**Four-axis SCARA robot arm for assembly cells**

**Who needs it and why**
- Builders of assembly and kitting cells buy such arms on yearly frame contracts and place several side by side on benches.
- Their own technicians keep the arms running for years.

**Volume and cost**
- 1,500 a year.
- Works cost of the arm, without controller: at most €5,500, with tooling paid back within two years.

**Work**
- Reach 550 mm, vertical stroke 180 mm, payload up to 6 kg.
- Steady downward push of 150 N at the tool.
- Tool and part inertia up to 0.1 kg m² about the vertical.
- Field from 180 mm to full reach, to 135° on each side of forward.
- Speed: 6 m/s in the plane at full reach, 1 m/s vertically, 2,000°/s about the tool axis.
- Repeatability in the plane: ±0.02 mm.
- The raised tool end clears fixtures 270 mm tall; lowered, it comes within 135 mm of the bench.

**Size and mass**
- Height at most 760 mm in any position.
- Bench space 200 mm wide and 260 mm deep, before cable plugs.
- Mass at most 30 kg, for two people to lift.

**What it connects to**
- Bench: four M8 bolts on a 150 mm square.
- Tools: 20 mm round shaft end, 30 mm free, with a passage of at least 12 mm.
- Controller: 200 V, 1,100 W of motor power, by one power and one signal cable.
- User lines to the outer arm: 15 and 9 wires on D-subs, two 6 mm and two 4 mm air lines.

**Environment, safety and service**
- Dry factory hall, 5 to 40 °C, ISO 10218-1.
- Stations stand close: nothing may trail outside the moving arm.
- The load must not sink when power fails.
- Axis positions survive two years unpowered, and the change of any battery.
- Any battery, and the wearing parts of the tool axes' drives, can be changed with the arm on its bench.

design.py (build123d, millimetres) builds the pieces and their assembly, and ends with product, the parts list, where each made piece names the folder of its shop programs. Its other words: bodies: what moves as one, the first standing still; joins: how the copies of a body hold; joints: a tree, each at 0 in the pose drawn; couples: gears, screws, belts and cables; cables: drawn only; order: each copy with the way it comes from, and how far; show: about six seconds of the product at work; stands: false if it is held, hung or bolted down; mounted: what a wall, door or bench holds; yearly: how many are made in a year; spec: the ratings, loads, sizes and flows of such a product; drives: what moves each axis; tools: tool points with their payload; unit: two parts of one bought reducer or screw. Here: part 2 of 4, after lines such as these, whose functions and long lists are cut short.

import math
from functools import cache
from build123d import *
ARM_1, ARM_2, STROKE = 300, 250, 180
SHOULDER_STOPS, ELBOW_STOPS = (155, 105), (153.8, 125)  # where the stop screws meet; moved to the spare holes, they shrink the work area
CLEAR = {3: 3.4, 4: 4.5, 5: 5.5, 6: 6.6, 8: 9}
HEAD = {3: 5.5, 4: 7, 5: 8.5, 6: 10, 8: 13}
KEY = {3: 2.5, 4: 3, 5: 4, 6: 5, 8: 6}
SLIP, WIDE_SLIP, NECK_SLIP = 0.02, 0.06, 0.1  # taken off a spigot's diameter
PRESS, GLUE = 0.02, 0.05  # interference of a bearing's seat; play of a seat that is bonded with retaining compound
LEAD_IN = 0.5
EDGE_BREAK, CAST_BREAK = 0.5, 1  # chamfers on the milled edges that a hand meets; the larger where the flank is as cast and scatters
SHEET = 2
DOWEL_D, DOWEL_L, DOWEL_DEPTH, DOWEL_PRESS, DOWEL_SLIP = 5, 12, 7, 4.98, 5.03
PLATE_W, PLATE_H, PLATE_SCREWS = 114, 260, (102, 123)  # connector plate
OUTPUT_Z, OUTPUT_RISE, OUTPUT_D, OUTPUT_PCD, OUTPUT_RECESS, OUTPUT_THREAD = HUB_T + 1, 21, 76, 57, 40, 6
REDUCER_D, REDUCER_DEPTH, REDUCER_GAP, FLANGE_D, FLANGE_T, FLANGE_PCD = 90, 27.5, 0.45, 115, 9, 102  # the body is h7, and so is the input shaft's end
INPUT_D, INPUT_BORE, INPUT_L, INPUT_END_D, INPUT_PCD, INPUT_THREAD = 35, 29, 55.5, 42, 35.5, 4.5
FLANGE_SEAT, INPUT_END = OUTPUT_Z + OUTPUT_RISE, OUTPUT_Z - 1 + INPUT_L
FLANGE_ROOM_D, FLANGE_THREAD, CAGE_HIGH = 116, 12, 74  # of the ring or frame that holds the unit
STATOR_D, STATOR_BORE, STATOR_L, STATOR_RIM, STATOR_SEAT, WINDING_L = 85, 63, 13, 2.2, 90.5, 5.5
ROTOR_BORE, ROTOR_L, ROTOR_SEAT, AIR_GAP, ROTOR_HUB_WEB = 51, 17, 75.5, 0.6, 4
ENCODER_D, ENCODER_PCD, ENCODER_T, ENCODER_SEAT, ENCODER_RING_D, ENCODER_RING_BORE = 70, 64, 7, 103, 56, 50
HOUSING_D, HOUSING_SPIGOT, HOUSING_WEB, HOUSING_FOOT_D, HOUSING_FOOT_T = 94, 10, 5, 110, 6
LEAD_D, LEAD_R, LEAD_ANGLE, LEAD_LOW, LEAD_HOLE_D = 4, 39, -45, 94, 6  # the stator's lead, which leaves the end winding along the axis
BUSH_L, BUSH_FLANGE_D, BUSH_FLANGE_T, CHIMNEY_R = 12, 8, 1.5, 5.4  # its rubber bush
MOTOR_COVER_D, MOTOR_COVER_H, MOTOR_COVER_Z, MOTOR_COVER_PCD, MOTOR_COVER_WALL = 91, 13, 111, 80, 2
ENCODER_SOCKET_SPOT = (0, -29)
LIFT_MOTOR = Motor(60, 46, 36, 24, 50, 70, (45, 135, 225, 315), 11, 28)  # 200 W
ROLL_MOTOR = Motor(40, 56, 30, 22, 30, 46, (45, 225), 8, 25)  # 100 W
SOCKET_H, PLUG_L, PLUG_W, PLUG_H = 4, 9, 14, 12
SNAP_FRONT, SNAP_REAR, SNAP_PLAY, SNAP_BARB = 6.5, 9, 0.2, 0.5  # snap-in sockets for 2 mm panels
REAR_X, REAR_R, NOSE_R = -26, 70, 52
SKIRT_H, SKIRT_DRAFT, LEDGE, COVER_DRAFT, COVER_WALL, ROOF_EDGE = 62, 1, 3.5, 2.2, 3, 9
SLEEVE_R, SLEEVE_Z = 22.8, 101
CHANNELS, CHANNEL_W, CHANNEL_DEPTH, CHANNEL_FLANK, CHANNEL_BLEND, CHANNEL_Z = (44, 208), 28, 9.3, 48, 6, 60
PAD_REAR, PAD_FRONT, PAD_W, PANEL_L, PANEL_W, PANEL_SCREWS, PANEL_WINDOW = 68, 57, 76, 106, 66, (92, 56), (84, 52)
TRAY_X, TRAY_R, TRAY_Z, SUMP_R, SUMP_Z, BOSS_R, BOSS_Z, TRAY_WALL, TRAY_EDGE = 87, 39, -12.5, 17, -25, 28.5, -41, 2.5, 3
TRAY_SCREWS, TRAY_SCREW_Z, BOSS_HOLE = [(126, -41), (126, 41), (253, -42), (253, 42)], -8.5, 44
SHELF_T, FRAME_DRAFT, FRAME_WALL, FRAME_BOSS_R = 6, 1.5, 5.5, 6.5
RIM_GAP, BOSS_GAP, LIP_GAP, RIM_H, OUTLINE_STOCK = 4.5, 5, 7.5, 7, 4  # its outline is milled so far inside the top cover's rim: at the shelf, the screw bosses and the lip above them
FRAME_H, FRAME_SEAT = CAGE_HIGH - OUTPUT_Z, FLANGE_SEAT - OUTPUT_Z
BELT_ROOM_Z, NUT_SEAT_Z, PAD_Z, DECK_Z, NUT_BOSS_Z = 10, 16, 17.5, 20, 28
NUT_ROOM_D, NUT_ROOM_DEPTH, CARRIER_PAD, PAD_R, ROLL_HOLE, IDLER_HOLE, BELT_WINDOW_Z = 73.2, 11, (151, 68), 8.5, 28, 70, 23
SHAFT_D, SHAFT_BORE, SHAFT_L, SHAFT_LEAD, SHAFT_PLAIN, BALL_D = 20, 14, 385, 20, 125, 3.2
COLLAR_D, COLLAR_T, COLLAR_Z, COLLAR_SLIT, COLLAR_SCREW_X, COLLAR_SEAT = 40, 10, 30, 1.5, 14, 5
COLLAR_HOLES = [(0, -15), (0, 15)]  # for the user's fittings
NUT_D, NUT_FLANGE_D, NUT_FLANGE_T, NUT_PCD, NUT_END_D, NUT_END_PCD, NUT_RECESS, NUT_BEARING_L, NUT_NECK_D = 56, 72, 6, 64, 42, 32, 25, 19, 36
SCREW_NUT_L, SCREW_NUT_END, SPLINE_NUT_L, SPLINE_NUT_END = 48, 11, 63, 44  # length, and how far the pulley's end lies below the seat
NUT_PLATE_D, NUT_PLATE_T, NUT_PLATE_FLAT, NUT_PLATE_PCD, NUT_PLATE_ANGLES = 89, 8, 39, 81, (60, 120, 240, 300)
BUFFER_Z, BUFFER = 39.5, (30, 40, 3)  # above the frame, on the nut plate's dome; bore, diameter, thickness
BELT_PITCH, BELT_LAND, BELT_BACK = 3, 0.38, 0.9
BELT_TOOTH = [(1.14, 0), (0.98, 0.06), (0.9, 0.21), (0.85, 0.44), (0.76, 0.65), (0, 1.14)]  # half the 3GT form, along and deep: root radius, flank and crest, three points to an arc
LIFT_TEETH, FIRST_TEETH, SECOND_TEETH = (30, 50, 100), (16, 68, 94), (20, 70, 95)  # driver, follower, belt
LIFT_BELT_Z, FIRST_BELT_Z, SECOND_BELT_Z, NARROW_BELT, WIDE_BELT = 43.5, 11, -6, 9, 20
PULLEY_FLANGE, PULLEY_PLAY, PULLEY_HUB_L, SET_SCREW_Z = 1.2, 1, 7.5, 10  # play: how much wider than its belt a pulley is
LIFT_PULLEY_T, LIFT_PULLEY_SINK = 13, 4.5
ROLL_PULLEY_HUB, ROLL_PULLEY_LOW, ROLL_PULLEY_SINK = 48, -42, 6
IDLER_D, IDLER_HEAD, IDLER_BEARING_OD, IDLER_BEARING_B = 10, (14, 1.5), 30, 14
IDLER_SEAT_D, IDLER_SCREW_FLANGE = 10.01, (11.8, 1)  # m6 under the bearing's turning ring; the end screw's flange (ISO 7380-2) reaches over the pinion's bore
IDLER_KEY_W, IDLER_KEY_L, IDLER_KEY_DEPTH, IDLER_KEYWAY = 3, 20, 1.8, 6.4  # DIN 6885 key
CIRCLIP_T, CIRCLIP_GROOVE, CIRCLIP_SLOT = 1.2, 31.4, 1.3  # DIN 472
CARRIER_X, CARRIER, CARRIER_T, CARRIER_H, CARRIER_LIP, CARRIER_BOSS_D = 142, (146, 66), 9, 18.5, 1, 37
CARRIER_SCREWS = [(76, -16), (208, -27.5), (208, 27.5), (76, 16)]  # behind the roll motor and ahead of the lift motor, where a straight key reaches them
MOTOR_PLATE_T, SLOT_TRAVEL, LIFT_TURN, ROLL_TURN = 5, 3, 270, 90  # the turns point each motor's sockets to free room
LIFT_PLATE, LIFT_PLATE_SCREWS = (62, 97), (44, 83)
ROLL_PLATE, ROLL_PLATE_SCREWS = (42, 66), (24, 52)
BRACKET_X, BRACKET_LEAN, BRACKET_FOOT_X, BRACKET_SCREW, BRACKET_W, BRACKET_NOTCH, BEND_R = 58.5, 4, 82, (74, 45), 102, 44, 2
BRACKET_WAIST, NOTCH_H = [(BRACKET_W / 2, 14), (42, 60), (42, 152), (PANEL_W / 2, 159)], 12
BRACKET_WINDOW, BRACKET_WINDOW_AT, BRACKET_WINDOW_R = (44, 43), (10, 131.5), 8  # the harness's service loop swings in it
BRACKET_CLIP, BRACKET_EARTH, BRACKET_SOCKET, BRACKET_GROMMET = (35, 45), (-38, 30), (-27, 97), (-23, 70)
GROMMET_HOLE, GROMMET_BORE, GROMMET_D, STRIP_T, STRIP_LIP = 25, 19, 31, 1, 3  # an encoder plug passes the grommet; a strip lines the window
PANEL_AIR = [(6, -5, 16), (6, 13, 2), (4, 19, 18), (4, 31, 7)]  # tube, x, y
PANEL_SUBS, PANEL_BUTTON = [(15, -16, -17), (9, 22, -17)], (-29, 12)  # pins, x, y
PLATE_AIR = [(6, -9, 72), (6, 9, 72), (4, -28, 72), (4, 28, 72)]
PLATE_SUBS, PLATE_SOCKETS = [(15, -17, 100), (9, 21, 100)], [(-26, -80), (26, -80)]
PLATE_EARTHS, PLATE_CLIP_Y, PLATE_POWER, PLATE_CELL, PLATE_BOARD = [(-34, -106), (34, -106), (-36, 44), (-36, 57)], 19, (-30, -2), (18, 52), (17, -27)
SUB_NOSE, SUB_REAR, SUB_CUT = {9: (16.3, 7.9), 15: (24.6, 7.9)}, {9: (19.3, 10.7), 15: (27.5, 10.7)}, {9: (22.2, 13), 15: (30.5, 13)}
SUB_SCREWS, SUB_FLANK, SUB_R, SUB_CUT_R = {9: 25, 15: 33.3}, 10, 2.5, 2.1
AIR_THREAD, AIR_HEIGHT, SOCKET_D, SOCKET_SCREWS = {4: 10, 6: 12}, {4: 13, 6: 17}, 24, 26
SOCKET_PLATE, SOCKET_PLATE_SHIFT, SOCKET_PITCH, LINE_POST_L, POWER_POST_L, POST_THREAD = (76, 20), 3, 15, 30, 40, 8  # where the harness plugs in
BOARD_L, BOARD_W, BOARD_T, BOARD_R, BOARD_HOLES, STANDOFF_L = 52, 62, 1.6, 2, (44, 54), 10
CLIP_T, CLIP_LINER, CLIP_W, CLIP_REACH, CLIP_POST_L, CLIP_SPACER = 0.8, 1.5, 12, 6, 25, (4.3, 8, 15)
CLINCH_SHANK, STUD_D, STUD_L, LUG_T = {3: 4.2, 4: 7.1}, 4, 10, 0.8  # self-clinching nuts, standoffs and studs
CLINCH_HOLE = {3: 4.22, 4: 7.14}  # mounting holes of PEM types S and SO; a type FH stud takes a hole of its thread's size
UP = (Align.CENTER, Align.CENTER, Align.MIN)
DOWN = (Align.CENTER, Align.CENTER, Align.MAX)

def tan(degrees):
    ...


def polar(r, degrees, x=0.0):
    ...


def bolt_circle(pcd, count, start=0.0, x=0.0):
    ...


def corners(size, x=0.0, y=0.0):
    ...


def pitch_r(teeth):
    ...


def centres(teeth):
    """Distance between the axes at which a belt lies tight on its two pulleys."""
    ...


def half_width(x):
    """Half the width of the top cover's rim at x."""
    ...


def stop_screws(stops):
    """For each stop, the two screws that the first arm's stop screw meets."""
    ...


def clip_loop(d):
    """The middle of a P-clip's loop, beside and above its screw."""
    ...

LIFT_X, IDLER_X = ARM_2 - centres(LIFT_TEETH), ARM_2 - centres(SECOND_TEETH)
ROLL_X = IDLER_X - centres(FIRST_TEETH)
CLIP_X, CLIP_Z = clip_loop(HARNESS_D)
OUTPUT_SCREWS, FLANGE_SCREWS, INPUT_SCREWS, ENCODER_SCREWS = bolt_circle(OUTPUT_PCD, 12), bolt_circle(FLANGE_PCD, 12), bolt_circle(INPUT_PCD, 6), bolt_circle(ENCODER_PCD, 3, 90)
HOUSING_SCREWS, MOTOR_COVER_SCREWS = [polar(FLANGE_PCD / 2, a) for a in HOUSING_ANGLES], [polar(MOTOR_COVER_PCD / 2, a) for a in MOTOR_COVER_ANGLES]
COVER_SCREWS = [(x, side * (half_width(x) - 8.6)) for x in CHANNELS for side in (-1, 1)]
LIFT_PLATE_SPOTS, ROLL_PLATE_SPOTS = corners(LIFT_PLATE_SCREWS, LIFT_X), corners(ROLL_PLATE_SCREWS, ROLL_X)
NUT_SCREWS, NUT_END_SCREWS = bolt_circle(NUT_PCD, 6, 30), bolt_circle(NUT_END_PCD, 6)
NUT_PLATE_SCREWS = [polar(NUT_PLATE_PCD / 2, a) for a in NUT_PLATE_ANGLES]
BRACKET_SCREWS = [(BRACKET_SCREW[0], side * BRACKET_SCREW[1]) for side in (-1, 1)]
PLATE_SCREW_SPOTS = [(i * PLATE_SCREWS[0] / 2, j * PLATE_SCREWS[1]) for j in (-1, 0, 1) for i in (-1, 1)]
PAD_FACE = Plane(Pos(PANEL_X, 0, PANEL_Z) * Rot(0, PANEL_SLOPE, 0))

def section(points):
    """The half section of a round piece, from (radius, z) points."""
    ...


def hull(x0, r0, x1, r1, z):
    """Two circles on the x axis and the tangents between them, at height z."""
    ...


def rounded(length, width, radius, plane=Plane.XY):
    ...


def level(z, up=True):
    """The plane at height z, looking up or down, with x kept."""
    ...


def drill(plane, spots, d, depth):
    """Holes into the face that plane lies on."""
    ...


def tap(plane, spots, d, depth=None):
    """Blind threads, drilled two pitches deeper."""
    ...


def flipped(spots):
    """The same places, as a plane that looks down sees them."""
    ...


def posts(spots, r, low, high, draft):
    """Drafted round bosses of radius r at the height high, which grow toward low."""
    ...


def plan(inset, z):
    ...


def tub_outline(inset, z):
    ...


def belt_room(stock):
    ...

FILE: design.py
def frame_room(stock):
    """The open top of the tub, between the cage round the elbow's reducer and the screw bosses."""
    with BuildSketch(level(FRAME_H + stock)) as mouth:
        add(Pos(0, 0, -FRAME_H) * tub_outline(FRAME_WALL, FRAME_H))
        Circle(HOUSING_FOOT_D / 2 + 1, mode=Mode.SUBTRACT)
        for x, y in BRACKET_SCREWS + LIFT_PLATE_SPOTS + [(ARM_2 + x, y) for x, y in NUT_PLATE_SCREWS]:
            with Locations((x, y + math.copysign(5, y))):
                SlotOverall(21, 11, rotation=90, mode=Mode.SUBTRACT)
    outline = max(mouth.sketch.faces(), key=lambda f: f.area).outer_wire().offset_2d(-4).offset_2d(4)
    with BuildPart() as room:
        extrude(Face(outline), amount=FRAME_H + stock - DECK_Z, dir=(0, 0, -1), taper=FRAME_DRAFT)
        fillet(room.edges().group_by(Axis.Z)[0], 2.5)
        extrude(rounded(100, 120, 5, Plane((ARM_2 + 12, 0, DECK_Z - 1))), amount=NUT_BOSS_Z - DECK_Z + 1, taper=FRAME_DRAFT, mode=Mode.SUBTRACT)
        fillet(room.edges().filter_by_position(Axis.Z, NUT_BOSS_Z - 0.01, NUT_BOSS_Z + 0.01).filter_by(Plane.XY), 2.5)
    return room.part


@cache
def frame_casting(stock=0):
    """The frame before its outline, seats and holes are cut; stock lies on its top and underside."""
    with BuildPart() as casting:
        loft([tub_outline(0, z) for z in (-stock, FRAME_H + stock)], ruled=True)
        loft([plan(RIM_GAP - OUTLINE_STOCK + z * tan(FRAME_DRAFT), z) for z in (-stock, SHELF_T)], ruled=True)
        add(posts(COVER_SCREWS, FRAME_BOSS_R - stock * tan(1), -stock, CHANNEL_Z - COVER_WALL + stock, 1))
        add(frame_room(stock), mode=Mode.SUBTRACT)
        wall, high = FLANGE_ROOM_D / 2 + FRAME_WALL, FRAME_SEAT + 6  # round the reducer's flange, run out gently
        add(posts([(0, 0)], wall, -stock, high, FRAME_DRAFT) + posts([(0, 0)], wall - 9, high, high + 9 / tan(25), 25))
        add(posts([(x, math.copysign(math.sqrt(wall ** 2 - x ** 2) + 3, y)) for x, y in COVER_SCREWS[:2]], 7, -stock, high + 6, FRAME_DRAFT))  # fills the wedges beside the cover's bosses
        add(belt_room(stock), mode=Mode.SUBTRACT)
    return casting.part


def frame_notches():
    """Where the top cover's channels and nose come down on the frame: each notch's floor, and its length, width and radius."""
    depth, z = LEDGE + CHANNEL_DEPTH + COVER_WALL + 0.9, CHANNEL_Z - COVER_WALL
    channels = [(Plane((x, side * (half_width(x) - depth + 15), z)), (CHANNEL_W + 2 * COVER_WALL, 30, 12)) for x in CHANNELS for side in (-1, 1)]
    return channels + [(Plane((ARM_2 + NOSE_R + 5, 0, z)), (30, 70, 12))]


FRAME_OUTLINES = [(RIM_GAP, 0), (BOSS_GAP, RIM_H), (LIP_GAP, CHANNEL_Z - COVER_WALL)]  # each with the height at which it begins


def make_frame():
    """Its outline is milled all round, so that the top cover's skirt clears it however the casting scatters."""
    top, bottom = level(FRAME_H), level(0, up=False)
    with BuildPart() as frame:
        add(frame_casting())
        for gap, z in FRAME_OUTLINES:
            extrude(plan(-5, z) - plan(gap, z), amount=FRAME_H + 1, dir=(0, 0, 1), mode=Mode.SUBTRACT)
        chamfer(faces().sort_by(Axis.Z)[0].outer_wire().edges(), EDGE_BREAK)
        room, bore = FLANGE_ROOM_D / 2, REDUCER_D / 2
        revolve(section([(0, 0), (room + LEAD_IN, 0), (room, LEAD_IN), (room, FRAME_SEAT), (bore, FRAME_SEAT, LEAD_IN), (bore, FRAME_H - LEAD_IN), (bore + LEAD_IN, FRAME_H), (0, FRAME_H)]), Axis.Z, mode=Mode.SUBTRACT)
        drill(bottom, [(ARM_2, 0)], NUT_ROOM_D, NUT_SEAT_Z)
        drill(bottom, [(ARM_2, 0)], NUT_D, NUT_BOSS_Z + 1)
        drill(top, [(ARM_2, 0)], NUT_ROOM_D, NUT_ROOM_DEPTH)
        extrude(rounded(*CARRIER_PAD, PAD_R, Plane((CARRIER_X, 0, PAD_Z))), amount=NUT_BOSS_Z - PAD_Z + 1, mode=Mode.SUBTRACT)
        extrude(hull(ROLL_X, ROLL_HOLE / 2, IDLER_X, IDLER_HOLE / 2, 0), amount=BELT_WINDOW_Z, dir=(0, 0, 1), mode=Mode.SUBTRACT)
        extrude([rounded(*size, floor) for floor, size in frame_notches()], amount=20, mode=Mode.SUBTRACT)
        tap(level(FRAME_SEAT, up=False), FLANGE_SCREWS, 4, FLANGE_THREAD)
        tap(bottom, stop_screws(ELBOW_STOPS), 8)
        tap(bottom, TRAY_SCREWS, 3)
        drill(level(NUT_SEAT_Z, up=False), [(ARM_2 + x, y) for x, y in NUT_SCREWS], 4, NUT_BOSS_Z - NUT_SEAT_Z + 1)
        drill(level(PAD_Z), CARRIER_SCREWS[1:3], 4, PAD_Z - BELT_ROOM_Z + 1)
        tap(level(PAD_Z), CARRIER_SCREWS[::3], 4)
        tap(top, HOUSING_SCREWS + BRACKET_SCREWS + LIFT_PLATE_SPOTS + [(ARM_2 + x, y) for x, y in NUT_PLATE_SCREWS], 4)
        tap(level(CHANNEL_Z - COVER_WALL), COVER_SCREWS, 4)
    return frame.part


# ---- Lift and roll drives
def nut_plate_profile():
    boss, seat, dome, hole = NUT_FLANGE_D / 2 + 0.5, NUT_BEARING_L + 1, SCREW_NUT_L - SCREW_NUT_END + 0.5, SHAFT_D / 2 + 3
    neck, spigot = NUT_NECK_D / 2 + 0.6, BUFFER[0] / 2 - GLUE
    return [(NUT_D / 2, 0, LEAD_IN), (NUT_PLATE_D / 2, 0, LEAD_IN), (NUT_PLATE_D / 2, NUT_PLATE_T, LEAD_IN), (boss, NUT_PLATE_T), (boss, 15, LEAD_IN), (NUT_D / 2 + 3, 15), (NUT_D / 2 + 3, seat + 2),
            (SLEEVE_R + 1, BUFFER_Z), (spigot, BUFFER_Z), (spigot, BUFFER_Z + 1, 0.3), (hole, BUFFER_Z + 1, 0.3), (hole, dome), (neck, dome), (neck, seat + 8), (NUT_D / 2 - 2, seat), (NUT_D / 2, seat)]


def make_screw_nut_plate():
    """Its clearance holes let the screw nut line itself up with the spline nut.
    Its dome stands over the turning nut, so that the upper collar lands on a buffer that stands still."""
    with BuildPart() as plate:
        revolve(section(nut_plate_profile()), Axis.Z)
        with Locations((NUT_PLATE_FLAT, 0, 0)):  # clears the top cover's nose
            Box(10, NUT_PLATE_D, NUT_PLATE_T, align=(Align.MIN, Align.CENTER, Align.MIN), mode=Mode.SUBTRACT)
        tap(level(0, up=False), NUT_SCREWS, 4)
        drill(level(NUT_PLATE_T), NUT_PLATE_SCREWS, CLEAR[4], NUT_PLATE_T)
    return plate.part


def slots(spots, depth):
    """Slots along x, in which a plate slides to tension its belt."""
    with BuildSketch() as cut:
        with Locations(*spots):
            SlotCenterToCenter(SLOT_TRAVEL, CLEAR[4])
    extrude(cut.sketch, amount=depth, mode=Mode.SUBTRACT)


def motor_spots(motor, turn=0):
    return [polar(motor.pcd / 2, a + turn) for a in motor.angles]


def motor_plate(motor, turn, size, screws):
    with BuildPart() as plate:
        extrude(rounded(*size, 5), amount=MOTOR_PLATE_T)
        drill(level(MOTOR_PLATE_T), [(0, 0)], motor.pilot + 0.2, MOTOR_PLATE_T)
        drill(level(MOTOR_PLATE_T), motor_spots(motor, turn), 4, MOTOR_PLATE_T)
        slots(corners(screws), MOTOR_PLATE_T)
    return plate.part


def make_lift_motor_plate():
    return motor_plate(LIFT_MOTOR, LIFT_TURN, LIFT_PLATE, LIFT_PLATE_SCREWS)


def make_roll_motor_plate():
    return motor_plate(ROLL_MOTOR, ROLL_TURN, ROLL_PLATE, ROLL_PLATE_SCREWS)


def tip_r(teeth):
    return pitch_r(teeth) - BELT_LAND


def toothed(point, teeth, round_lands):
    """The closed outline of so many belt teeth, or of their grooves; point(s, depth) is the place s along the pitch line and depth inside the teeth's roots."""
    form, edges = [(-u, depth) for u, depth in BELT_TOOTH] + BELT_TOOTH[-2::-1], []
    for k in range(teeth):
        spots = [point(k * BELT_PITCH + u, depth) for u, depth in form]
        land = [spots[-1], point((k + 0.5) * BELT_PITCH, 0), point((k + 1) * BELT_PITCH + form[0][0], 0)]
        edges += [Edge.make_three_point_arc(*spots[n:n + 3]) for n in range(0, len(spots) - 1, 2)]
        edges.append(Edge.make_three_point_arc(*land) if round_lands else Edge.make_line(land[0], land[2]))
    return Wire(edges)


def pulley_section(teeth, z=0, driver=False):
    """The section of a stage's follower or driver. A follower has a groove on +x; so has a driver, if the belt's number of teeth is even."""
    count, shift = (teeth[0], teeth[2] % 2 / 2) if driver else (teeth[1], 0)
    return Face(toothed(lambda s, depth: (*polar(tip_r(count) - depth, (s / BELT_PITCH + shift) * 360 / count), z), count, True))


def lift_pulley_profile():
    rim, spigot, bore = tip_r(LIFT_TEETH[1]) + LEAD_IN, (NUT_RECESS - SLIP) / 2, SHAFT_D / 2 + 1
    return [(bore, -LIFT_PULLEY_T, LEAD_IN), (rim, -LIFT_PULLEY_T, 2 * LEAD_IN), (rim, 0, 2 * LEAD_IN), (spigot, 0), (spigot, 2, 0.3), (bore, 2)]


def make_lift_pulley():
    """Turned from toothed pulley bar, and screwed under the screw nut; z = 0 is the nut's end."""
    with BuildPart() as pulley:
        extrude(pulley_section(LIFT_TEETH), amount=LIFT_PULLEY_T + 1, both=True)
        revolve(section(lift_pulley_profile()), Axis.Z, mode=Mode.INTERSECT)
        drill(level(0), NUT_END_SCREWS, CLEAR[4], LIFT_PULLEY_T)
        drill(level(-LIFT_PULLEY_T, up=False), NUT_END_SCREWS, HEAD[4] + 0.5, LIFT_PULLEY_SINK)
    return pulley.part


ROLL_TEETH_LOW, ROLL_TEETH_HIGH = SECOND_BELT_Z - (WIDE_BELT + PULLEY_PLAY) / 2, SECOND_BELT_Z + (WIDE_BELT + PULLEY_PLAY) / 2
SPLINE_END_Z = NUT_SEAT_Z - SPLINE_NUT_END


def roll_pulley_profile():
    rim, neck, step, bore = tip_r(SECOND_TEETH[1]) + LEAD_IN, BOSS_HOLE / 2 - 1, BOSS_Z + TRAY_WALL + 1, SHAFT_D / 2 + 1
    return [(bore, ROLL_PULLEY_LOW, LEAD_IN), (neck, ROLL_PULLEY_LOW, 0.3), (neck, step), (ROLL_PULLEY_HUB / 2, step, LEAD_IN), (ROLL_PULLEY_HUB / 2, ROLL_TEETH_LOW), (rim, ROLL_TEETH_LOW, 2 * LEAD_IN),
            (rim, ROLL_TEETH_HIGH, 2 * LEAD_IN), (NUT_END_D / 2, ROLL_TEETH_HIGH, LEAD_IN), (NUT_END_D / 2, SPLINE_END_Z), (bore, SPLINE_END_Z)]


def make_roll_pulley():
    """A cup of toothed pulley bar over the spline nut's end; its underside is the stop of the lower collar."""
    with BuildPart() as pulley:
        extrude(pulley_section(SECOND_TEETH), amount=1 - ROLL_PULLEY_LOW, both=True)
        revolve(section(roll_pulley_profile()), Axis.Z, mode=Mode.INTERSECT)
        drill(level(SPLINE_END_Z), NUT_END_SCREWS, CLEAR[4], SPLINE_END_Z - ROLL_PULLEY_LOW)
        drill(level(ROLL_PULLEY_LOW, up=False), NUT_END_SCREWS, HEAD[4] + 0.5, ROLL_PULLEY_SINK)
    return pulley.part


PINION_LOW, PINION_HIGH, IDLER_BEARING_Z = ROLL_TEETH_LOW - PULLEY_FLANGE, ROLL_TEETH_HIGH + PULLEY_FLANGE, PAD_Z + CARRIER_LIP
IDLER_LOW, IDLER_HIGH, IDLER_KEY_Z = PINION_LOW + 0.5, IDLER_BEARING_Z + IDLER_BEARING_B, PINION_HIGH  # the end screw draws pinion, pulley and bearing against the shaft's head


def idler_shaft_profile():
    r, seat, head, top = (IDLER_D - SLIP) / 2, IDLER_SEAT_D / 2, IDLER_HEAD[0] / 2, IDLER_HIGH + IDLER_HEAD[1]
    return [(0, IDLER_LOW), (r, IDLER_LOW, LEAD_IN), (r, IDLER_BEARING_Z), (seat, IDLER_BEARING_Z + LEAD_IN), (seat, IDLER_HIGH), (head, IDLER_HIGH), (head, top, 0.3), (0, top)]


def make_idler_shaft():
    """Pressed into its bearing; pulley and pinion slide on. One key drives it from the idler pulley, and the pinion from it."""
    with BuildPart() as shaft:
        revolve(section(idler_shaft_profile()), Axis.Z)
        with BuildSketch(Plane.YZ.offset(IDLER_D / 2 - IDLER_KEY_DEPTH)):
            with Locations((0, IDLER_KEY_Z)):
                SlotOverall(IDLER_KEY_L, IDLER_KEY_W, rotation=90)
        extrude(amount=5, mode=Mode.SUBTRACT)
        tap(level(IDLER_LOW, up=False), [(0, 0)], 5)
    return shaft.part


def make_roll_carrier():
    """Holds the idler and the roll motor, so that it slides to tension the second roll belt and leaves the first as it is; z = 0 is its underside.
    Each belt is tensioned by a spring balance on a cord round its motor, and the slot screws are then tightened from above."""
    seat, circlip = (IDLER_BEARING_OD - PRESS) / 2, CARRIER_LIP + IDLER_BEARING_B
    with BuildPart() as carrier:
        extrude(rounded(*CARRIER, 7, Plane((CARRIER_X, 0, 0))), amount=CARRIER_T)
        with Locations((IDLER_X, 0)):
            Cylinder(CARRIER_BOSS_D / 2, CARRIER_H, align=UP)
        bore = [(0, 0), (seat - 2, 0), (seat - 2, CARRIER_LIP), (seat, CARRIER_LIP), (seat, circlip), (CIRCLIP_GROOVE / 2, circlip), (CIRCLIP_GROOVE / 2, circlip + CIRCLIP_SLOT),
                (seat, circlip + CIRCLIP_SLOT), (seat, CARRIER_H - 0.3), (seat + 0.3, CARRIER_H), (0, CARRIER_H)]
        revolve(Pos(IDLER_X, 0) * section(bore), Axis((IDLER_X, 0, 0), (0, 0, 1)), mode=Mode.SUBTRACT)
        drill(level(CARRIER_T), [(ROLL_X, 0)], ROLL_HOLE, CARRIER_T)
        drill(level(CARRIER_T), ROLL_PLATE_SPOTS, 4, CARRIER_T)
        slots(CARRIER_SCREWS, CARRIER_T)
    return carrier.part


def collar_profile():
    return [(SHAFT_D / 2, 0, LEAD_IN), (COLLAR_D / 2, 0, LEAD_IN), (COLLAR_D / 2, COLLAR_T, LEAD_IN), (SHAFT_D / 2, COLLAR_T, LEAD_IN)]


COLLAR_SEAT_FACE = Plane((COLLAR_SCREW_X, COLLAR_SEAT, COLLAR_T / 2), (1, 0, 0), (0, 1, 0))


def make_stop_collar():
    with BuildPart() as collar:
        revolve(section(collar_profile()), Axis.Z)
        Box(COLLAR_D, COLLAR_SLIT, COLLAR_T, align=(Align.MIN, Align.CENTER, Align.MIN), mode=Mode.SUBTRACT)
        drill(COLLAR_SEAT_FACE.offset(20), [(0, 0)], HEAD[4] + 0.5, 20)
        drill(COLLAR_SEAT_FACE, [(0, 0)], CLEAR[4], COLLAR_SEAT)
        drill(COLLAR_SEAT_FACE, [(0, 0)], 4, COLLAR_D)
        drill(level(COLLAR_T), COLLAR_HOLES, 3, COLLAR_T)
    return collar.part


# ---- Panels and bracket
def sub_screws(subs):
    return [(x + side * SUB_SCREWS[pins] / 2, y) for pins, x, y in subs for side in (-1, 1)]


def sub_outline(size, inset=0.0, radius=SUB_R):
    """The D, from its length over the rounded corners and its height."""
    r, h = radius - inset, size[1] / 2 - inset
    wide = size[0] / 2 - radius + r / tan(45 - SUB_FLANK / 2)
    narrow = wide - 2 * h * tan(SUB_FLANK)
    with BuildSketch() as outline:
        Polygon((-narrow, -h), (narrow, -h), (wide, h), (-wide, h), align=None)
        fillet(outline.vertices(), r)
    return outline.sketch.face()


def user_line_holes(air, subs):
    """Each D-sub's screw holes are slots that open into its cut-out."""
    for tube, x, y in air:
        drill(level(SHEET), [(x, y)], AIR_THREAD[tube] + 0.3, SHEET)
    for pins, x, y in subs:
        with BuildSketch(Plane((x, y, 0))) as cut:
            add(sub_outline(SUB_CUT[pins], radius=SUB_CUT_R))
            SlotCenterToCenter(SUB_SCREWS[pins], 3.1)
        extrude(cut.sketch, amount=SHEET, mode=Mode.SUBTRACT)


def make_user_panel():
    with BuildPart() as panel:
        extrude(rounded(PANEL_L, PANEL_W, 4), amount=SHEET)
        user_line_holes(PANEL_AIR, PANEL_SUBS)
        drill(level(SHEET), [PANEL_BUTTON], 12.2, SHEET)
        drill(level(SHEET), corners(PANEL_SCREWS), CLEAR[3], SHEET)
    return panel.part


SOCKET_SPOTS = [spot for x, y in PLATE_SOCKETS for spot in corners((SOCKET_SCREWS, SOCKET_SCREWS), x, y)]
BOARD_SPOTS = corners(BOARD_HOLES, *PLATE_BOARD)
PLATE_CLIP = (CLIP_X, PLATE_CLIP_Y)
POST_SPAN = math.dist(*sub_screws(PANEL_SUBS)[::3])  # a socket plate stands on the two outer jack screws of the D-subs
SOCKET_PLATE_HOLES, SOCKET_PLACES = [(side * POST_SPAN / 2, SOCKET_PLATE_SHIFT) for side in (-1, 1)], [((k - 1.5) * SOCKET_PITCH, 0) for k in range(4)]
POWER_POSTS = [(PLATE_POWER[0], PLATE_POWER[1] + y) for y, _ in SOCKET_PLATE_HOLES]  # upright, beside the harness's loop


def make_connector_plate():
    face = level(SHEET)
    with BuildPart() as plate:
        extrude(rounded(PLATE_W, PLATE_H, 4), amount=SHEET)
        user_line_holes(PLATE_AIR, PLATE_SUBS)
        drill(face, PLATE_SOCKETS, SOCKET_D + 0.4, SHEET)
        drill(face, PLATE_EARTHS + [PLATE_CELL], STUD_D, SHEET)
        drill(face, SOCKET_SPOTS + BOARD_SPOTS, CLINCH_HOLE[3], SHEET)
        drill(face, [PLATE_CLIP], CLINCH_HOLE[4], SHEET)
        drill(face, POWER_POSTS, CLEAR[3], SHEET)
        drill(face, PLATE_SCREW_SPOTS, CLEAR[4], SHEET)
    return plate.part


def make_socket_plate():
    """Carries up to four snap-in sockets behind a panel, where the harness plugs in."""
    with BuildPart() as plate:
        extrude(rounded(*SOCKET_PLATE, 3), amount=SHEET)
        with Locations(*SOCKET_PLACES):
            Box(PLUG_H + SNAP_PLAY, PLUG_W + SNAP_PLAY, SHEET, align=UP, mode=Mode.SUBTRACT)
        drill(level(SHEET), SOCKET_PLATE_HOLES, CLEAR[3], SHEET)
    return plate.part


# The bracket's upright has its y up along the sheet and its z toward the shaft.
UPRIGHT_FACE = Plane((BRACKET_X, 0, FRAME_H), (0, 1, 0), (math.cos(math.radians(BRACKET_LEAN)), 0, math.sin(math.radians(BRACKET_LEAN))))
SHELF_FACE = PAD_FACE.offset(-COVER_WALL)
UPRIGHT_L = -SHELF_FACE.to_local_coords(UPRIGHT_FACE.origin).Z / UPRIGHT_FACE.y_dir.dot(SHELF_FACE.z_dir)

def bent_strip(outer, inward, width):
    """A bent strip of sheet, from the outer corners of its side view and the way into the metal at each leg."""
    pairs = zip(inward[:1] + inward, inward + inward[-1:])
    inner = [p + (a + b) * (SHEET / (1 + a.dot(b))) for p, (a, b) in zip(outer, pairs)]
    with BuildLine(mode=Mode.PRIVATE) as side:
        FilletPolyline(*outer, radius=BEND_R + SHEET)
        FilletPolyline(*inner, radius=BEND_R)
        Line(outer[0], inner[0])
        Line(outer[-1], inner[-1])
    return Solid.extrude(Pos(0, -width / 2) * Face(side.wire()), (0, width, 0))


def upright_openings():
    """The window for the harness, and the holes for the elbow's power socket, the grommet and two studs."""
    with BuildSketch() as openings:
        with Locations(BRACKET_WINDOW_AT):
            RectangleRounded(*BRACKET_WINDOW, BRACKET_WINDOW_R)
        with Locations(BRACKET_SOCKET):
            Rectangle(PLUG_W + SNAP_PLAY, PLUG_H + SNAP_PLAY)
        with Locations(BRACKET_GROMMET):
            Circle(GROMMET_HOLE / 2)
        with Locations(BRACKET_EARTH, BRACKET_CLIP):
            Circle(STUD_D / 2)
    return openings.sketch


def make_panel_bracket():
    """Stands on the frame, holds the harness and the elbow's power socket, and carries the user panel through the top cover."""
    def along(distance):
        return UPRIGHT_FACE.from_local_coords((0, distance))

    half, neck = [(BRACKET_W / 2, -20), *BRACKET_WAIST], along(BRACKET_WAIST[-1][1])
    upright = bent_strip([Vector(BRACKET_FOOT_X, 0, FRAME_H), along(0), neck], [Vector(0, 0, 1), UPRIGHT_FACE.z_dir], 2 * BRACKET_W)
    shelf = bent_strip([along(UPRIGHT_L - 10), along(UPRIGHT_L), SHELF_FACE.from_local_coords((PANEL_L / 2, 0))], [UPRIGHT_FACE.z_dir, -SHELF_FACE.z_dir], PANEL_W)
    with BuildPart() as bracket:
        add(upright)
        with BuildSketch(UPRIGHT_FACE.offset(-5)):
            Polygon(*half, *[(-x, y) for x, y in half[::-1]], align=None)
            RectangleRounded(BRACKET_NOTCH, 2 * NOTCH_H, 3, mode=Mode.SUBTRACT)
        extrude(amount=50, mode=Mode.INTERSECT)
        add(shelf)
        extrude(UPRIGHT_FACE * upright_openings(), amount=SHEET, dir=UPRIGHT_FACE.z_dir, mode=Mode.SUBTRACT)
        extrude(rounded(*PANEL_WINDOW, 4, SHELF_FACE), amount=-SHEET, mode=Mode.SUBTRACT)
        drill(SHELF_FACE, corners(PANEL_SCREWS), CLINCH_HOLE[3], SHEET)
        drill(level(FRAME_H + SHEET), BRACKET_SCREWS, CLEAR[4], SHEET)
    return bracket.part


def make_battery_board():
    with BuildPart() as board:
        extrude(rounded(BOARD_L, BOARD_W, BOARD_R), amount=BOARD_T)
        drill(level(BOARD_T), corners(BOARD_HOLES), 3.2, BOARD_T)
    return board.part


# ---- Bought units, to their catalogue sizes
@cache
def make_cap_screw(d, length):
    """ISO 4762."""
    with BuildPart() as screw:
        revolve(section([(0, -length), (d / 2, -length, 0.12 * min(d, 5)), (d / 2, 0), (HEAD[d] / 2, 0), (HEAD[d] / 2, d, d / 10), (0, d)]), Axis.Z)
        with BuildSketch(level(d)):
            RegularPolygon(KEY[d] / 2, 6, major_radius=False)
        extrude(amount=-0.55 * d, mode=Mode.SUBTRACT)
    return screw.part


@cache
def make_button_screw(d, length, flange=None):
    """ISO 7380; flange is the diameter and thickness of the collar that its part 2 adds."""
    with BuildPart() as screw:
        revolve(section([(0, -length), (d / 2, -length, 0.12 * d), (d / 2, 0), (0.95 * d, 0), (0.95 * d, 0.08 * d), (0.86 * d, 0.22 * d), (0.66 * d, 0.41 * d), (0.39 * d, 0.55 * d), (0, 0.55 * d)]), Axis.Z)
        if flange:
            Cylinder(flange[0] / 2, flange[1], align=UP)
        with BuildSketch(level(0.55 * d)):
            RegularPolygon({3: 2, 4: 2.5, 5: 3}[d] / 2, 6, major_radius=False)
        extrude(amount=-0.33 * d, mode=Mode.SUBTRACT)
    return screw.part


@cache
def make_pan_screw():
    """ISO 7045 M4 x 10."""
    with BuildPart() as screw:
        revolve(section([(0, -10), (2, -10, 0.48), (2, 0), (4, 0), (4, 1.7), (3.3, 2.5), (2, 3.1), (0, 3.1)]), Axis.Z)
        with Locations((0, 0, 3.1)):
            for turn in (0, 90):
                Box(4.2, 0.9, 2, rotation=(0, 0, turn), align=DOWN, mode=Mode.SUBTRACT)
    return screw.part


def make_set_screw(d, length):
    """ISO 4026."""
    with BuildPart() as screw:
        revolve(section([(0, -length), (d / 2, -length, 0.12 * d), (d / 2, 0), (0, 0)]), Axis.Z)
        with BuildSketch():
            RegularPolygon(d / 4, 6, major_radius=False)
        extrude(amount=-0.5 * d, mode=Mode.SUBTRACT)
    return screw.part


@cache
def make_washer(bore, outside, thickness):
    with BuildPart() as washer:
        Cylinder(outside / 2, thickness, align=UP)
        Hole(bore / 2)
    return washer.part


@cache
def make_hex_nut(d, nylon=0.0):
    """ISO 4032, or ISO 10511 with a nylon ring of that height."""
    corner, height = HEAD[d] / 2 * 1.16, 0.8 * d
    with BuildPart() as nut:
        with BuildSketch():
            RegularPolygon(HEAD[d] / 2, 6, major_radius=False)
        extrude(amount=height)
        revolve(section([(0, 0), (corner, 0, d / 8), (corner, height, d / 8), (0, height)]), Axis.Z, mode=Mode.INTERSECT)
        if nylon:
            revolve(section([(0, height), (HEAD[d] / 2 - 0.2, height), (HEAD[d] / 2 - 0.2, height + nylon, 0.5), (0, height + nylon)]), Axis.Z)
        Hole(d / 2)
    return nut.part


@cache
def make_clinch_nut():
    """Self-clinching M3 nut; its shank stands in the sheet."""
    shank = CLINCH_SHANK[3] / 2
    with BuildPart() as nut:
        revolve(section([(1.5, -0.9), (shank, -0.9), (shank, 0), (3.15, 0), (3.15, 1.5), (1.5, 1.5)]), Axis.Z)
    return nut.part


@cache
def make_stud():
    """Self-clinching M4 stud; its head lies flush in the sheet."""
    with BuildPart() as stud:
        revolve(section([(0, 0), (STUD_D / 2, 0), (STUD_D / 2, STUD_L, 0.48), (0, STUD_L)]), Axis.Z)
    return stud.part


@cache
def make_post(length):
    """Hexagon standoff, with an M3 thread in each end."""
    with BuildPart() as post:
        with BuildSketch():
            RegularPolygon(HEAD[3] / 2, 6, major_radius=False, rotation=30)
        extrude(amount=length)
        for end in (level(length), level(0, up=False)):
            drill(end, [(0, 0)], 3, POST_THREAD)
    return post.part


def make_dowel():
    with BuildPart() as dowel:
        revolve(section([(0, 0), (DOWEL_D / 2, 0, 0.5), (DOWEL_D / 2, DOWEL_L, 0.5), (0, DOWEL_L)]), Axis.Z)
    return dowel.part


def make_circlip():
    """DIN 472 for a 30 bore, drawn sprung into its groove, with its gap on -x."""
    r, eyes = CIRCLIP_GROOVE / 2, [polar(CIRCLIP_GROOVE / 2 - 2.8, 180 + side * 21) for side in (-1, 1)]
    with BuildPart() as circlip:
        with BuildSketch():
            Circle(r)
            with Locations((-0.6, 0)):
                Circle(r - 2.4, mode=Mode.SUBTRACT)
            with Locations(*eyes):
                Circle(2)
                Circle(1, mode=Mode.SUBTRACT)
            with Locations((-r, 0)):
                Rectangle(r, 5.5, mode=Mode.SUBTRACT)
        extrude(amount=CIRCLIP_T)
    return circlip.part


def make_key():
    with BuildPart() as key:
        with BuildSketch():
            SlotOverall(IDLER_KEY_L, IDLER_KEY_W)
        extrude(amount=IDLER_KEY_W)
    return key.part


def track(r, z, size):
    # A row of rollers or balls is drawn as one ridge
    return [(r, z - size), (r + size, z), (r, z + size)]


IDLER_PITCH, IDLER_BALL, IDLER_ROWS = (IDLER_D + IDLER_BEARING_OD) / 2, 2, (0.3 * IDLER_BEARING_B, 0.7 * IDLER_BEARING_B)


def make_idler_bearing_ring(d, race):
    """The ring between its seat of diameter d and the race of the two rows of balls."""
    with BuildPart() as ring:
        revolve(section([(d / 2, 0, 0.6), (race, 0), *[p for z in IDLER_ROWS for p in track(race, z, IDLER_BALL)], (race, IDLER_BEARING_B), (d / 2, IDLER_BEARING_B, 0.6)]), Axis.Z)
    return ring.part


@cache
def make_reducer():
    """The unit's housing; z = 0 is its flange's seat, and the output looks up. Its teeth, rollers and seals are left out"""
    with BuildPart() as housing:
        revolve(section([(0, -REDUCER_DEPTH), (REDUCER_D / 2, -REDUCER_DEPTH, 0.8), (REDUCER_D / 2, 0), (FLANGE_D / 2, 0), (FLANGE_D / 2, FLANGE_T), (REDUCER_D / 2, FLANGE_T),
                         (REDUCER_D / 2, OUTPUT_RISE - 1, 0.8), (OUTPUT_D / 2 + REDUCER_GAP, OUTPUT_RISE - 1), (OUTPUT_D / 2 + REDUCER_GAP, 2), (0, 2)]), Axis.Z)
        Hole(INPUT_D / 2 + REDUCER_GAP)
        drill(level(FLANGE_T), FLANGE_SCREWS, CLEAR[4], FLANGE_T)
        add(Pos(0, 0, -0.8 * REDUCER_DEPTH) * make_washer(REDUCER_D - 0.8, REDUCER_D + 2, 0.5), mode=Mode.SUBTRACT)  # the input cover's joint
        drill(level(-REDUCER_DEPTH, up=False), bolt_circle(0.86 * REDUCER_D, 6, 30), 0.07 * REDUCER_D, 2)  # and its sunk screws
    return housing.part


@cache
def make_reducer_output():
    bore, seal = INPUT_D / 2 + REDUCER_GAP, OUTPUT_RISE - 1
    with BuildPart() as flange:
        revolve(section([(bore, 2.3), (OUTPUT_D / 2, 2.3, 0.5), (OUTPUT_D / 2, OUTPUT_RISE, 0.5), (OUTPUT_RECESS / 2, OUTPUT_RISE), (OUTPUT_RECESS / 2, seal), (bore, seal)]), Axis.Z)
        drill(level(OUTPUT_RISE), OUTPUT_SCREWS, 4, OUTPUT_THREAD)
    return flange.part


@cache
def make_reducer_input():
    end, step = FLANGE_SEAT - INPUT_END, -REDUCER_DEPTH - 0.4
    with BuildPart() as shaft:
        revolve(section([(INPUT_BORE / 2, end), (INPUT_END_D / 2, end), (INPUT_END_D / 2, step), (INPUT_D / 2, step), (INPUT_D / 2, end + INPUT_L, 0.5), (INPUT_BORE / 2, end + INPUT_L, 0.5)]), Axis.Z)
        drill(level(end, up=False), INPUT_SCREWS, 3, INPUT_THREAD)
    return shaft.part


@cache
def make_joint_stator():
    """The lamination stack between its potted end windings."""
    low, inner, outer = STATOR_SEAT - STATOR_L, STATOR_BORE / 2 + 1.3, STATOR_D / 2 - STATOR_RIM
    with BuildPart() as stator:
        revolve(section([(STATOR_BORE / 2, low), (inner, low), (inner, low - WINDING_L, 1.5), (outer, low - WINDING_L, 1.5), (outer, low), (STATOR_D / 2, low), (STATOR_D / 2, STATOR_SEAT),
                         (outer, STATOR_SEAT), (outer, STATOR_SEAT + WINDING_L, 1.5), (inner, STATOR_SEAT + WINDING_L, 1.5), (inner, STATOR_SEAT), (STATOR_BORE / 2, STATOR_SEAT)]), Axis.Z)
        with Locations((0, 0, low)), PolarLocations(STATOR_BORE / 2, 18):  # the slots' mouths
            Box(2.4, 1.2, STATOR_L, align=UP, mode=Mode.SUBTRACT)
    return stator.part


@cache
def make_joint_rotor():
    r = STATOR_BORE / 2 - AIR_GAP
    with BuildPart() as rotor:
        revolve(section([(ROTOR_BORE / 2, ROTOR_SEAT, 0.3), (r, ROTOR_SEAT), (r, ROTOR_SEAT + ROTOR_L), (ROTOR_BORE / 2, ROTOR_SEAT + ROTOR_L)]), Axis.Z)
        with Locations((0, 0, ROTOR_SEAT)), PolarLocations(r, 20):  # between the magnets
            Box(6, 0.5, ROTOR_L, align=UP, mode=Mode.SUBTRACT)
    return rotor.part


@cache
def make_lead_bush():
    """Lines the housing's hole and grips the stator's lead; z = 0 is its flange's seat."""
    bore, r, flange = LEAD_D / 2, LEAD_HOLE_D / 2, BUSH_FLANGE_D / 2
    with BuildPart() as bush:
        revolve(section([(bore, -BUSH_L), (r, -BUSH_L, 0.4), (r, 0), (flange, 0), (flange, BUSH_FLANGE_T), (bore, BUSH_FLANGE_T)]), Axis.Z)
    return bush.part


ENCODER_SOCKET_AT = Plane((*ENCODER_SOCKET_SPOT, MOTOR_COVER_Z + MOTOR_COVER_H + 2), (0, 0, 1), (0, 1, 0)).location  # it faces along the joint's axis


@cache
def make_joint_encoder():
    """The ring that reads, with its socket on a stalk."""
    bore, top = ENCODER_RING_D / 2 + 0.5, ENCODER_SEAT + ENCODER_T
    with BuildPart() as encoder:
        revolve(section([(bore, ENCODER_SEAT), ((ENCODER_D - WIDE_SLIP) / 2, ENCODER_SEAT, 0.3), ((ENCODER_D - WIDE_SLIP) / 2, top), (bore, top)]), Axis.Z)
        drill(level(top), ENCODER_SCREWS, CLEAR[3], ENCODER_T)
        with Locations((0, -bore - 3, top)):
            Box(10, 5, 3, align=UP)
        socket_block(ENCODER_SOCKET_AT, MOTOR_COVER_H + 1)
    return encoder.part


def motor_outline(motor, z, relieved=True):
    with BuildSketch(level(z)) as outline:
        RectangleRounded(motor.side, motor.side, 3)
        if relieved:  # room for the flange screws and their key
            with PolarLocations(motor.pcd / 2 + 3, 4, 45):
                Circle(7.5, mode=Mode.SUBTRACT)
    return outline.sketch.faces().sort_by(SortBy.AREA)[-1]


def plug_tongue(length, grip=0.0):
    """With a corner cut off, so that the plug fits one way only; grip is its interference in the socket."""
    w = 5 + grip / 2
    with BuildPart() as tongue:
        with BuildSketch(Plane.YZ):
            Polygon((-w, -4), (w, -4), (w, 2), (3, 4), (-w, 4), align=None)
        extrude(amount=-length)
    return tongue.part


def socket_block(place, length, width=PLUG_W, height=PLUG_H):
    """A socket whose mouth lies at place and faces along its x."""
    with Locations(place):
        Box(length, width, height, align=(Align.MAX, Align.CENTER, Align.CENTER))
    add(place * plug_tongue(6), mode=Mode.SUBTRACT)


def motor_socket(motor, z):
    socket_block(Pos(motor.side / 2 + SOCKET_H, 0, z), SOCKET_H + 6)


@cache
def make_snap_socket():
    """Its flange lies on the panel's face, x = 0, and two springy ears catch behind the panel."""
    ear, root = PLUG_W / 2, PLUG_W / 2 - 2
    half = [(0, root), (1.5 - SNAP_REAR, root), (1.5 - SNAP_REAR, ear - 0.8), (-0.5, ear - 0.8), (-0.5, ear), (-SHEET, ear), (-SHEET, ear + SNAP_PLAY / 2 + SNAP_BARB), (-5, ear), (-SNAP_REAR, ear)]
    with BuildPart() as socket:
        with BuildSketch():
            Polygon(*half, *flipped(half[::-1]), align=None)
        extrude(amount=3, both=True)
        Box(SNAP_REAR, 2 * root, PLUG_H, align=(Align.MAX, Align.CENTER, Align.CENTER))
        socket_block(Pos(SNAP_FRONT, 0, 0), SNAP_FRONT, PLUG_W + 2, PLUG_H + 2)
    return socket.part


def make_motor_case(motor):
    with BuildPart() as case:
        extrude(motor_outline(motor, 0, relieved=False), amount=motor.flange_t)
        extrude(motor_outline(motor, motor.flange_t), amount=motor.body_l - motor.flange_t)
        Cylinder((motor.pilot - SLIP) / 2, motor.pilot_l, align=DOWN)
        drill(level(motor.flange_t), motor_spots(motor), CLEAR[4], motor.flange_t)
        drill(level(motor.body_l), [(0, 0)], motor.shaft_d + 4.06, motor.body_l + motor.pilot_l)
        drill(level(motor.body_l - 6), [(0, 0)], motor.side / 2 + 1, motor.body_l - 14)
        motor_socket(motor, motor.power_z)
    return case.part


def make_motor_rotor(motor):
    r, collar, drum = motor.shaft_d / 2, motor.shaft_d / 2 + 2, motor.side / 4
    with BuildPart() as rotor:
        revolve(section([(0, -motor.shaft_l), (r, -motor.shaft_l, LEAD_IN), (r, -motor.collar_l), (collar, -motor.collar_l), (collar, 8.05), (drum, 8.05), (drum, motor.body_l - 6.05), (collar, motor.body_l - 6.05),
                         (collar, motor.body_l - 1), (3, motor.body_l - 1), (3, motor.body_l + motor.brake_l + 6), (0, motor.body_l + motor.brake_l + 6)]), Axis.Z)
        with Locations((r - 0.5, 0, -motor.shaft_l)):  # flat for the set screw
            Box(2, motor.shaft_d, motor.shaft_l - motor.collar_l - 1, align=(Align.MIN, Align.CENTER, Align.MIN), mode=Mode.SUBTRACT)
    return rotor.part


def make_motor_brake(motor):
    with BuildPart() as brake:
        extrude(motor_outline(motor, motor.body_l), amount=motor.brake_l)
        drill(level(motor.body_l + motor.brake_l), [(0, 0)], 7, motor.brake_l)
    return brake.part


def make_motor_encoder(motor):
    low, r = motor.body_l + motor.brake_l, motor.side / 2 - 4
    with BuildPart() as encoder:
        revolve(section([(3.5, low), (r, low), (r, low + motor.encoder_l, 3), (0, low + motor.encoder_l), (0, low + 7), (3.5, low + 7)]), Axis.Z)
        motor_socket(motor, motor.encoder_z)
    return encoder.part


@cache
def make_plug():
    """Its hood lets the cable out at the back or at either side; it passes the cable tubes."""
    with BuildPart() as plug:
        Box(PLUG_L, PLUG_W, PLUG_H, align=(Align.MIN, Align.CENTER, Align.CENTER))
        chamfer(plug.edges().group_by(Axis.X)[-1], 1.5)
        add(plug_tongue(5.5, grip=0.04))
    return plug.part


SET_SCREWS = ((0, 0.5), (90, 0))  # angle, and depth of the shaft's flat there


def flanged_driver(teeth, width, z=0):
    """A stage's driver between its two flanges, for a belt of that width whose middle lies at z."""
    half = (width + PULLEY_PLAY) / 2
    extrude(pulley_section(teeth, z, driver=True), amount=half, both=True)
    with Locations(*[(0, 0, z + side * (half + PULLEY_FLANGE / 2)) for side in (-1, 1)]):
        Cylinder(tip_r(teeth[0]) + 2, PULLEY_FLANGE)


def make_motor_pulley(teeth, bore):
    """z = 0 is the middle of its belt."""
    hub = bore / 2 + 4
    with BuildPart() as pulley:
        flanged_driver(teeth, NARROW_BELT)
        with Locations((0, 0, (NARROW_BELT + PULLEY_PLAY) / 2 + PULLEY_FLANGE)):
            Cylinder(hub, PULLEY_HUB_L, align=UP)
        Hole(bore / 2)
        for turn, _ in SET_SCREWS:
            drill(Plane((*polar(hub, turn), SET_SCREW_Z), z_dir=(*polar(1, turn), 0)), [(0, 0)], 4, hub)
    return pulley.part


def keyed_bore():
    Hole(IDLER_D / 2)
    Box(IDLER_KEYWAY, IDLER_KEY_W, 100, align=(Align.MIN, Align.CENTER, Align.CENTER), mode=Mode.SUBTRACT)


def make_idler_pinion():
    with BuildPart() as pinion:
        flanged_driver(SECOND_TEETH, WIDE_BELT, SECOND_BELT_Z)
        keyed_bore()
    return pinion.part


def make_idler_pulley():
    with BuildPart() as pulley:
        extrude(pulley_section(FIRST_TEETH, FIRST_BELT_Z), amount=FIRST_BELT_Z - PINION_HIGH, both=True)
        with Locations((0, 0, PINION_HIGH)):
            Cylinder(IDLER_D / 2 + 3, IDLER_BEARING_Z - PINION_HIGH, align=UP)
        keyed_bore()
    return pulley.part


def make_belt(teeth, width):
    """Round its follower at the origin and its driver on -x."""
    small, large, distance = pitch_r(teeth[0]), pitch_r(teeth[1]), centres(teeth)
    a = math.asin((large - small) / distance)
    wrap, run, length = large * (math.pi / 2 + a), distance * math.cos(a), teeth[2] * BELT_PITCH

    def point(s, h):  # s along the pitch line from +x, h outside it
        s = (s + length / 2) % length - length / 2
        side, s = math.copysign(1, s), abs(s)
        if s < wrap:
            return (large + h) * math.cos(s / large), side * (large + h) * math.sin(s / large)
        if s < wrap + run:
            return -(large + h) * math.sin(a) - (s - wrap) * math.cos(a), side * ((large + h) * math.cos(a) - (s - wrap) * math.sin(a))
        turn = math.pi / 2 + a + (s - wrap - run) / small
        return (small + h) * math.cos(turn) - distance, side * (small + h) * math.sin(turn)

    inside = toothed(lambda s, depth: (*point(s, 0.02 - BELT_LAND - depth), -width / 2), teeth[2], False)
    with BuildPart() as belt:
        extrude(Face(hull(-distance, small + BELT_BACK, 0, large + BELT_BACK, -width / 2).outer_wire(), [inside]), amount=width, dir=(0, 0, 1))
    return belt.part


SPLINE_GROOVES = bolt_circle(SHAFT_D + 1.2, 3, 60)


@cache
def make_shaft():
    """Ball screw spline, 20 h7 with a 14 bore: one right-hand helix, three straight grooves, and the tool end's flat and dimple."""
    with BuildPart() as shaft:
        revolve(section([(SHAFT_BORE / 2, 0, LEAD_IN), (SHAFT_D / 2, 0, LEAD_IN), (SHAFT_D / 2, SHAFT_L, LEAD_IN), (SHAFT_BORE / 2, SHAFT_L, LEAD_IN)]), Axis.Z)
        with Locations((SHAFT_D / 2 - 1, 0, 0)):
            Box(2, SHAFT_D, 20, align=(Align.MIN, Align.CENTER, Align.MIN), mode=Mode.SUBTRACT)
        with Locations(Plane((SHAFT_D / 2 - 1, 0, 10), z_dir=(-1, 0, 0))):
            Cone(2, 0.3, 1.7, align=UP, mode=Mode.SUBTRACT)
        drill(level(SHAFT_L), SPLINE_GROOVES, BALL_D, SHAFT_L)
        for k in range((SHAFT_L - SHAFT_PLAIN) // SHAFT_LEAD):
            add(Pos(0, 0, SHAFT_PLAIN + k * SHAFT_LEAD - 6) * helix_turn(), mode=Mode.SUBTRACT)
    return shaft.part


@cache
def helix_turn():
    """One turn of the ball groove; it starts in a straight groove."""
    r = SHAFT_D / 2 + 0.7
    groove = Face(Wire([Edge.make_circle(2, Plane((r, 0, 0), (1, 0, 0), (0, 1, 0)))]))
    return Rot(0, 0, 180) * Solid.sweep(groove, Edge.make_helix(SHAFT_LEAD, SHAFT_LEAD, r), is_frenet=True)


def make_nut_bearing():
    """The flanged outer ring of a nut's own support bearing; z = 0 is the flange's seat."""
    r, high = NUT_END_D / 2 + 1.1, NUT_BEARING_L
    with BuildPart() as ring:
        revolve(section([(r, -NUT_FLANGE_T), (NUT_FLANGE_D / 2, -NUT_FLANGE_T, LEAD_IN), (NUT_FLANGE_D / 2, 0), ((NUT_D - SLIP) / 2, 0), ((NUT_D - SLIP) / 2, high, 1), (r, high),
                         *track(r, 13, 3)[::-1], *track(r, 1, 3)[::-1]]), Axis.Z)
        drill(level(0), NUT_SCREWS, CLEAR[4], NUT_FLANGE_T)
    return ring.part


def make_nut(length, end, splined):
    r, race, bore = (NUT_END_D - SLIP) / 2, NUT_END_D / 2 + 1, SHAFT_D / 2 + 0.03
    neck = [] if splined else [(NUT_NECK_D / 2, NUT_BEARING_L), (NUT_NECK_D / 2, length - end, 1)]
    with BuildPart() as nut:
        revolve(section([(bore, 2.5 - end), (NUT_RECESS / 2, 2.5 - end), (NUT_RECESS / 2, -end, LEAD_IN), (r, -end, LEAD_IN), (r, -NUT_FLANGE_T), (race, -NUT_FLANGE_T), *track(race, 1, 3), *track(race, 13, 3),
                         (race, NUT_BEARING_L), *neck, (bore, length - end, LEAD_IN)]), Axis.Z)
        tap(level(-end, up=False), NUT_END_SCREWS, 4)
        if splined:  # its three rows of balls
            with Locations(*[(x, y, 6 - end) for x, y in SPLINE_GROOVES]):
                Cylinder(BALL_D / 2 - 0.03, length - 10, align=UP)
    return nut.part


def hex_nut(thread, across, low):
    with BuildPart() as nut:
        with BuildSketch(level(low)):
            RegularPolygon(across / 2, 6, major_radius=False)
            Circle(thread / 2, mode=Mode.SUBTRACT)
        extrude(amount=3)
    return nut.part


AIR_DEPTH, SUB_DEPTH, SUB_REAR_L, SOCKET_DEPTH, LAMP_DEPTH, BUTTON_DEPTH, JACK_L = 16, 9, 4, 16, 12, 18, 6
JACK_NUT_L = POST_THREAD  # a long nut, which a socket takes behind the D-sub's rear shell


def collar_stem(tube):
    """The barbed stem by which the release collar hangs in its fitting."""
    r, z = AIR_THREAD[tube] / 2, AIR_HEIGHT[tube]
    return [(tube / 2, z - 6), (r - 1, z - 6), (r - 1, z - 4), (r - 1.8, z - 4), (r - 1.8, z)]


def make_air_fitting(tube):
    r, z = AIR_THREAD[tube] / 2, AIR_HEIGHT[tube]
    with BuildPart() as fitting:
        revolve(section([(tube / 2, -AIR_DEPTH), (r, -AIR_DEPTH, 1), (r, z, 0.5), *collar_stem(tube)[::-1]]), Axis.Z)
        add(hex_nut(2 * r - 1, 2 * r + 2, 0))
    return fitting.part


def make_air_collar(tube):
    """The release collar, pressed to free a tube."""
    r, z = AIR_THREAD[tube] / 2, AIR_HEIGHT[tube]
    with BuildPart() as collar:
        revolve(section([*collar_stem(tube), (r - 1.8, z + 1), (r, z + 1), (r, z + 4, 0.8), (tube / 2, z + 4)]), Axis.Z)
    return collar.part


def make_panel_nut(thread, panel):
    return hex_nut(thread, thread + 2 + (thread > 12), -panel - 3)


def sub_body(pins):
    """The insert's wide part, which the two halves of the shell close over."""
    return extrude(Pos(0, 0, 0.5) * sub_outline(SUB_REAR[pins], 0.5), amount=-SUB_REAR_L, mode=Mode.PRIVATE)


def make_sub_shell(pins):
    """z = 0 is its flange's seat on the panel, through which the rear shell passes."""
    with BuildPart() as shell:
        extrude(rounded(SUB_SCREWS[pins] + 5.8, 12.5, 1), amount=1)
        extrude(sub_outline(SUB_NOSE[pins]), amount=5.5)
        extrude(sub_outline(SUB_REAR[pins]), amount=-SUB_REAR_L)
        extrude(Pos(0, 0, -SUB_DEPTH) * sub_outline(SUB_NOSE[pins], 0.4), amount=20, mode=Mode.SUBTRACT)
        add(sub_body(pins), mode=Mode.SUBTRACT)
        drill(level(1), sub_screws([(pins, 0, 0)]), 3.1, 1)
    return shell.part


def make_sub_insert(pins):
    rows = [((k - (count - 1) / 2) * 2.77, y) for count, y in ((pins // 2 + 1, 1.42), (pins // 2, -1.42)) for k in range(count)]
    with BuildPart() as insert:
        extrude(Pos(0, 0, -SUB_DEPTH) * sub_outline(SUB_NOSE[pins], 0.4), amount=SUB_DEPTH + 6.5)
        add(sub_body(pins))
        drill(level(6.5), rows, 1.1, 4)
    return insert.part


def make_jack_screw():
    with BuildPart() as screw:
        with BuildSketch():
            RegularPolygon(2.4, 6, major_radius=False, rotation=30)
        extrude(amount=5)
        Cylinder(1.5, JACK_L, align=DOWN)
        drill(level(5), [(0, 0)], 2.6, 4)
    return screw.part


def make_cable_socket(pins):
    """Flanged circular socket with its key, for the controller's power or signal cable."""
    r = SOCKET_D / 2
    with BuildPart() as socket:
        revolve(section([(0, -SOCKET_DEPTH), (r, -SOCKET_DEPTH, 1), (r, 18, 0.8), (r - 2, 18), (r - 2, 7), (0, 7)]), Axis.Z)
        extrude(rounded(SOCKET_SCREWS + 7, SOCKET_SCREWS + 7, 3), amount=2.5)
        drill(level(2.5), corners((SOCKET_SCREWS, SOCKET_SCREWS)), CLEAR[3], 2.5)
        with Locations((0, r - 2, 7)):
            Box(2.5, 2.5, 10, align=UP)
        with Locations(*[(x, y, 7) for x, y in bolt_circle(14, 2 * pins // 3, 15) + bolt_circle(7, pins // 3)]):
            Cylinder(0.6, 7, align=UP)
    return socket.part


LAMP_D, LAMP_BEZEL, LAMP_H = 25, 8, 20


def make_lamp_body():
    with BuildPart() as lamp:
        revolve(section([(0, -LAMP_DEPTH), (8, -LAMP_DEPTH, 0.5), (8, 0), (LAMP_D / 2 + 1, 0), (LAMP_D / 2 + 1, 3, 1), (LAMP_D / 2, 3), (LAMP_D / 2, LAMP_BEZEL), (0, LAMP_BEZEL)]), Axis.Z)
    return lamp.part


def make_lamp_lens():
    with BuildPart() as lens:
        with Locations((0, 0, LAMP_BEZEL)):
            Cylinder(LAMP_D / 2 - 1, LAMP_H - LAMP_BEZEL, align=UP)
        fillet(lens.edges().sort_by(Axis.Z)[-1], 8)
    return lens.part


def make_release_button():
    with BuildPart() as button:
        revolve(section([(0, -BUTTON_DEPTH), (5, -BUTTON_DEPTH), (5, -12), (6, -12), (6, 0), (7, 0), (7, 1.5, 0.8), (4.6, 1.5), (4.6, 1), (4.4, 1), (4.4, 3.5, 0.3), (0, 3.5)]), Axis.Z)
    return button.part


@cache
def make_clip(d):
    """The steel band of a P-clip, drawn closed: its screw at the origin, its loop along y on +x."""
    x, z = clip_loop(d)
    with BuildPart() as clip:
        with BuildSketch(Plane.XZ):
            with Locations((x, z)):
                Circle(z)
            with Locations((-5, 0)):
                Rectangle(x + 5, 2 * CLIP_T, align=(Align.MIN, Align.MIN))
            with Locations((x, z)):
                Circle(z - CLIP_T, mode=Mode.SUBTRACT)
        extrude(amount=CLIP_W / 2, both=True)
        drill(level(2 * CLIP_T), [(0, 0)], 4.4, 2 * CLIP_T)
    return clip.part
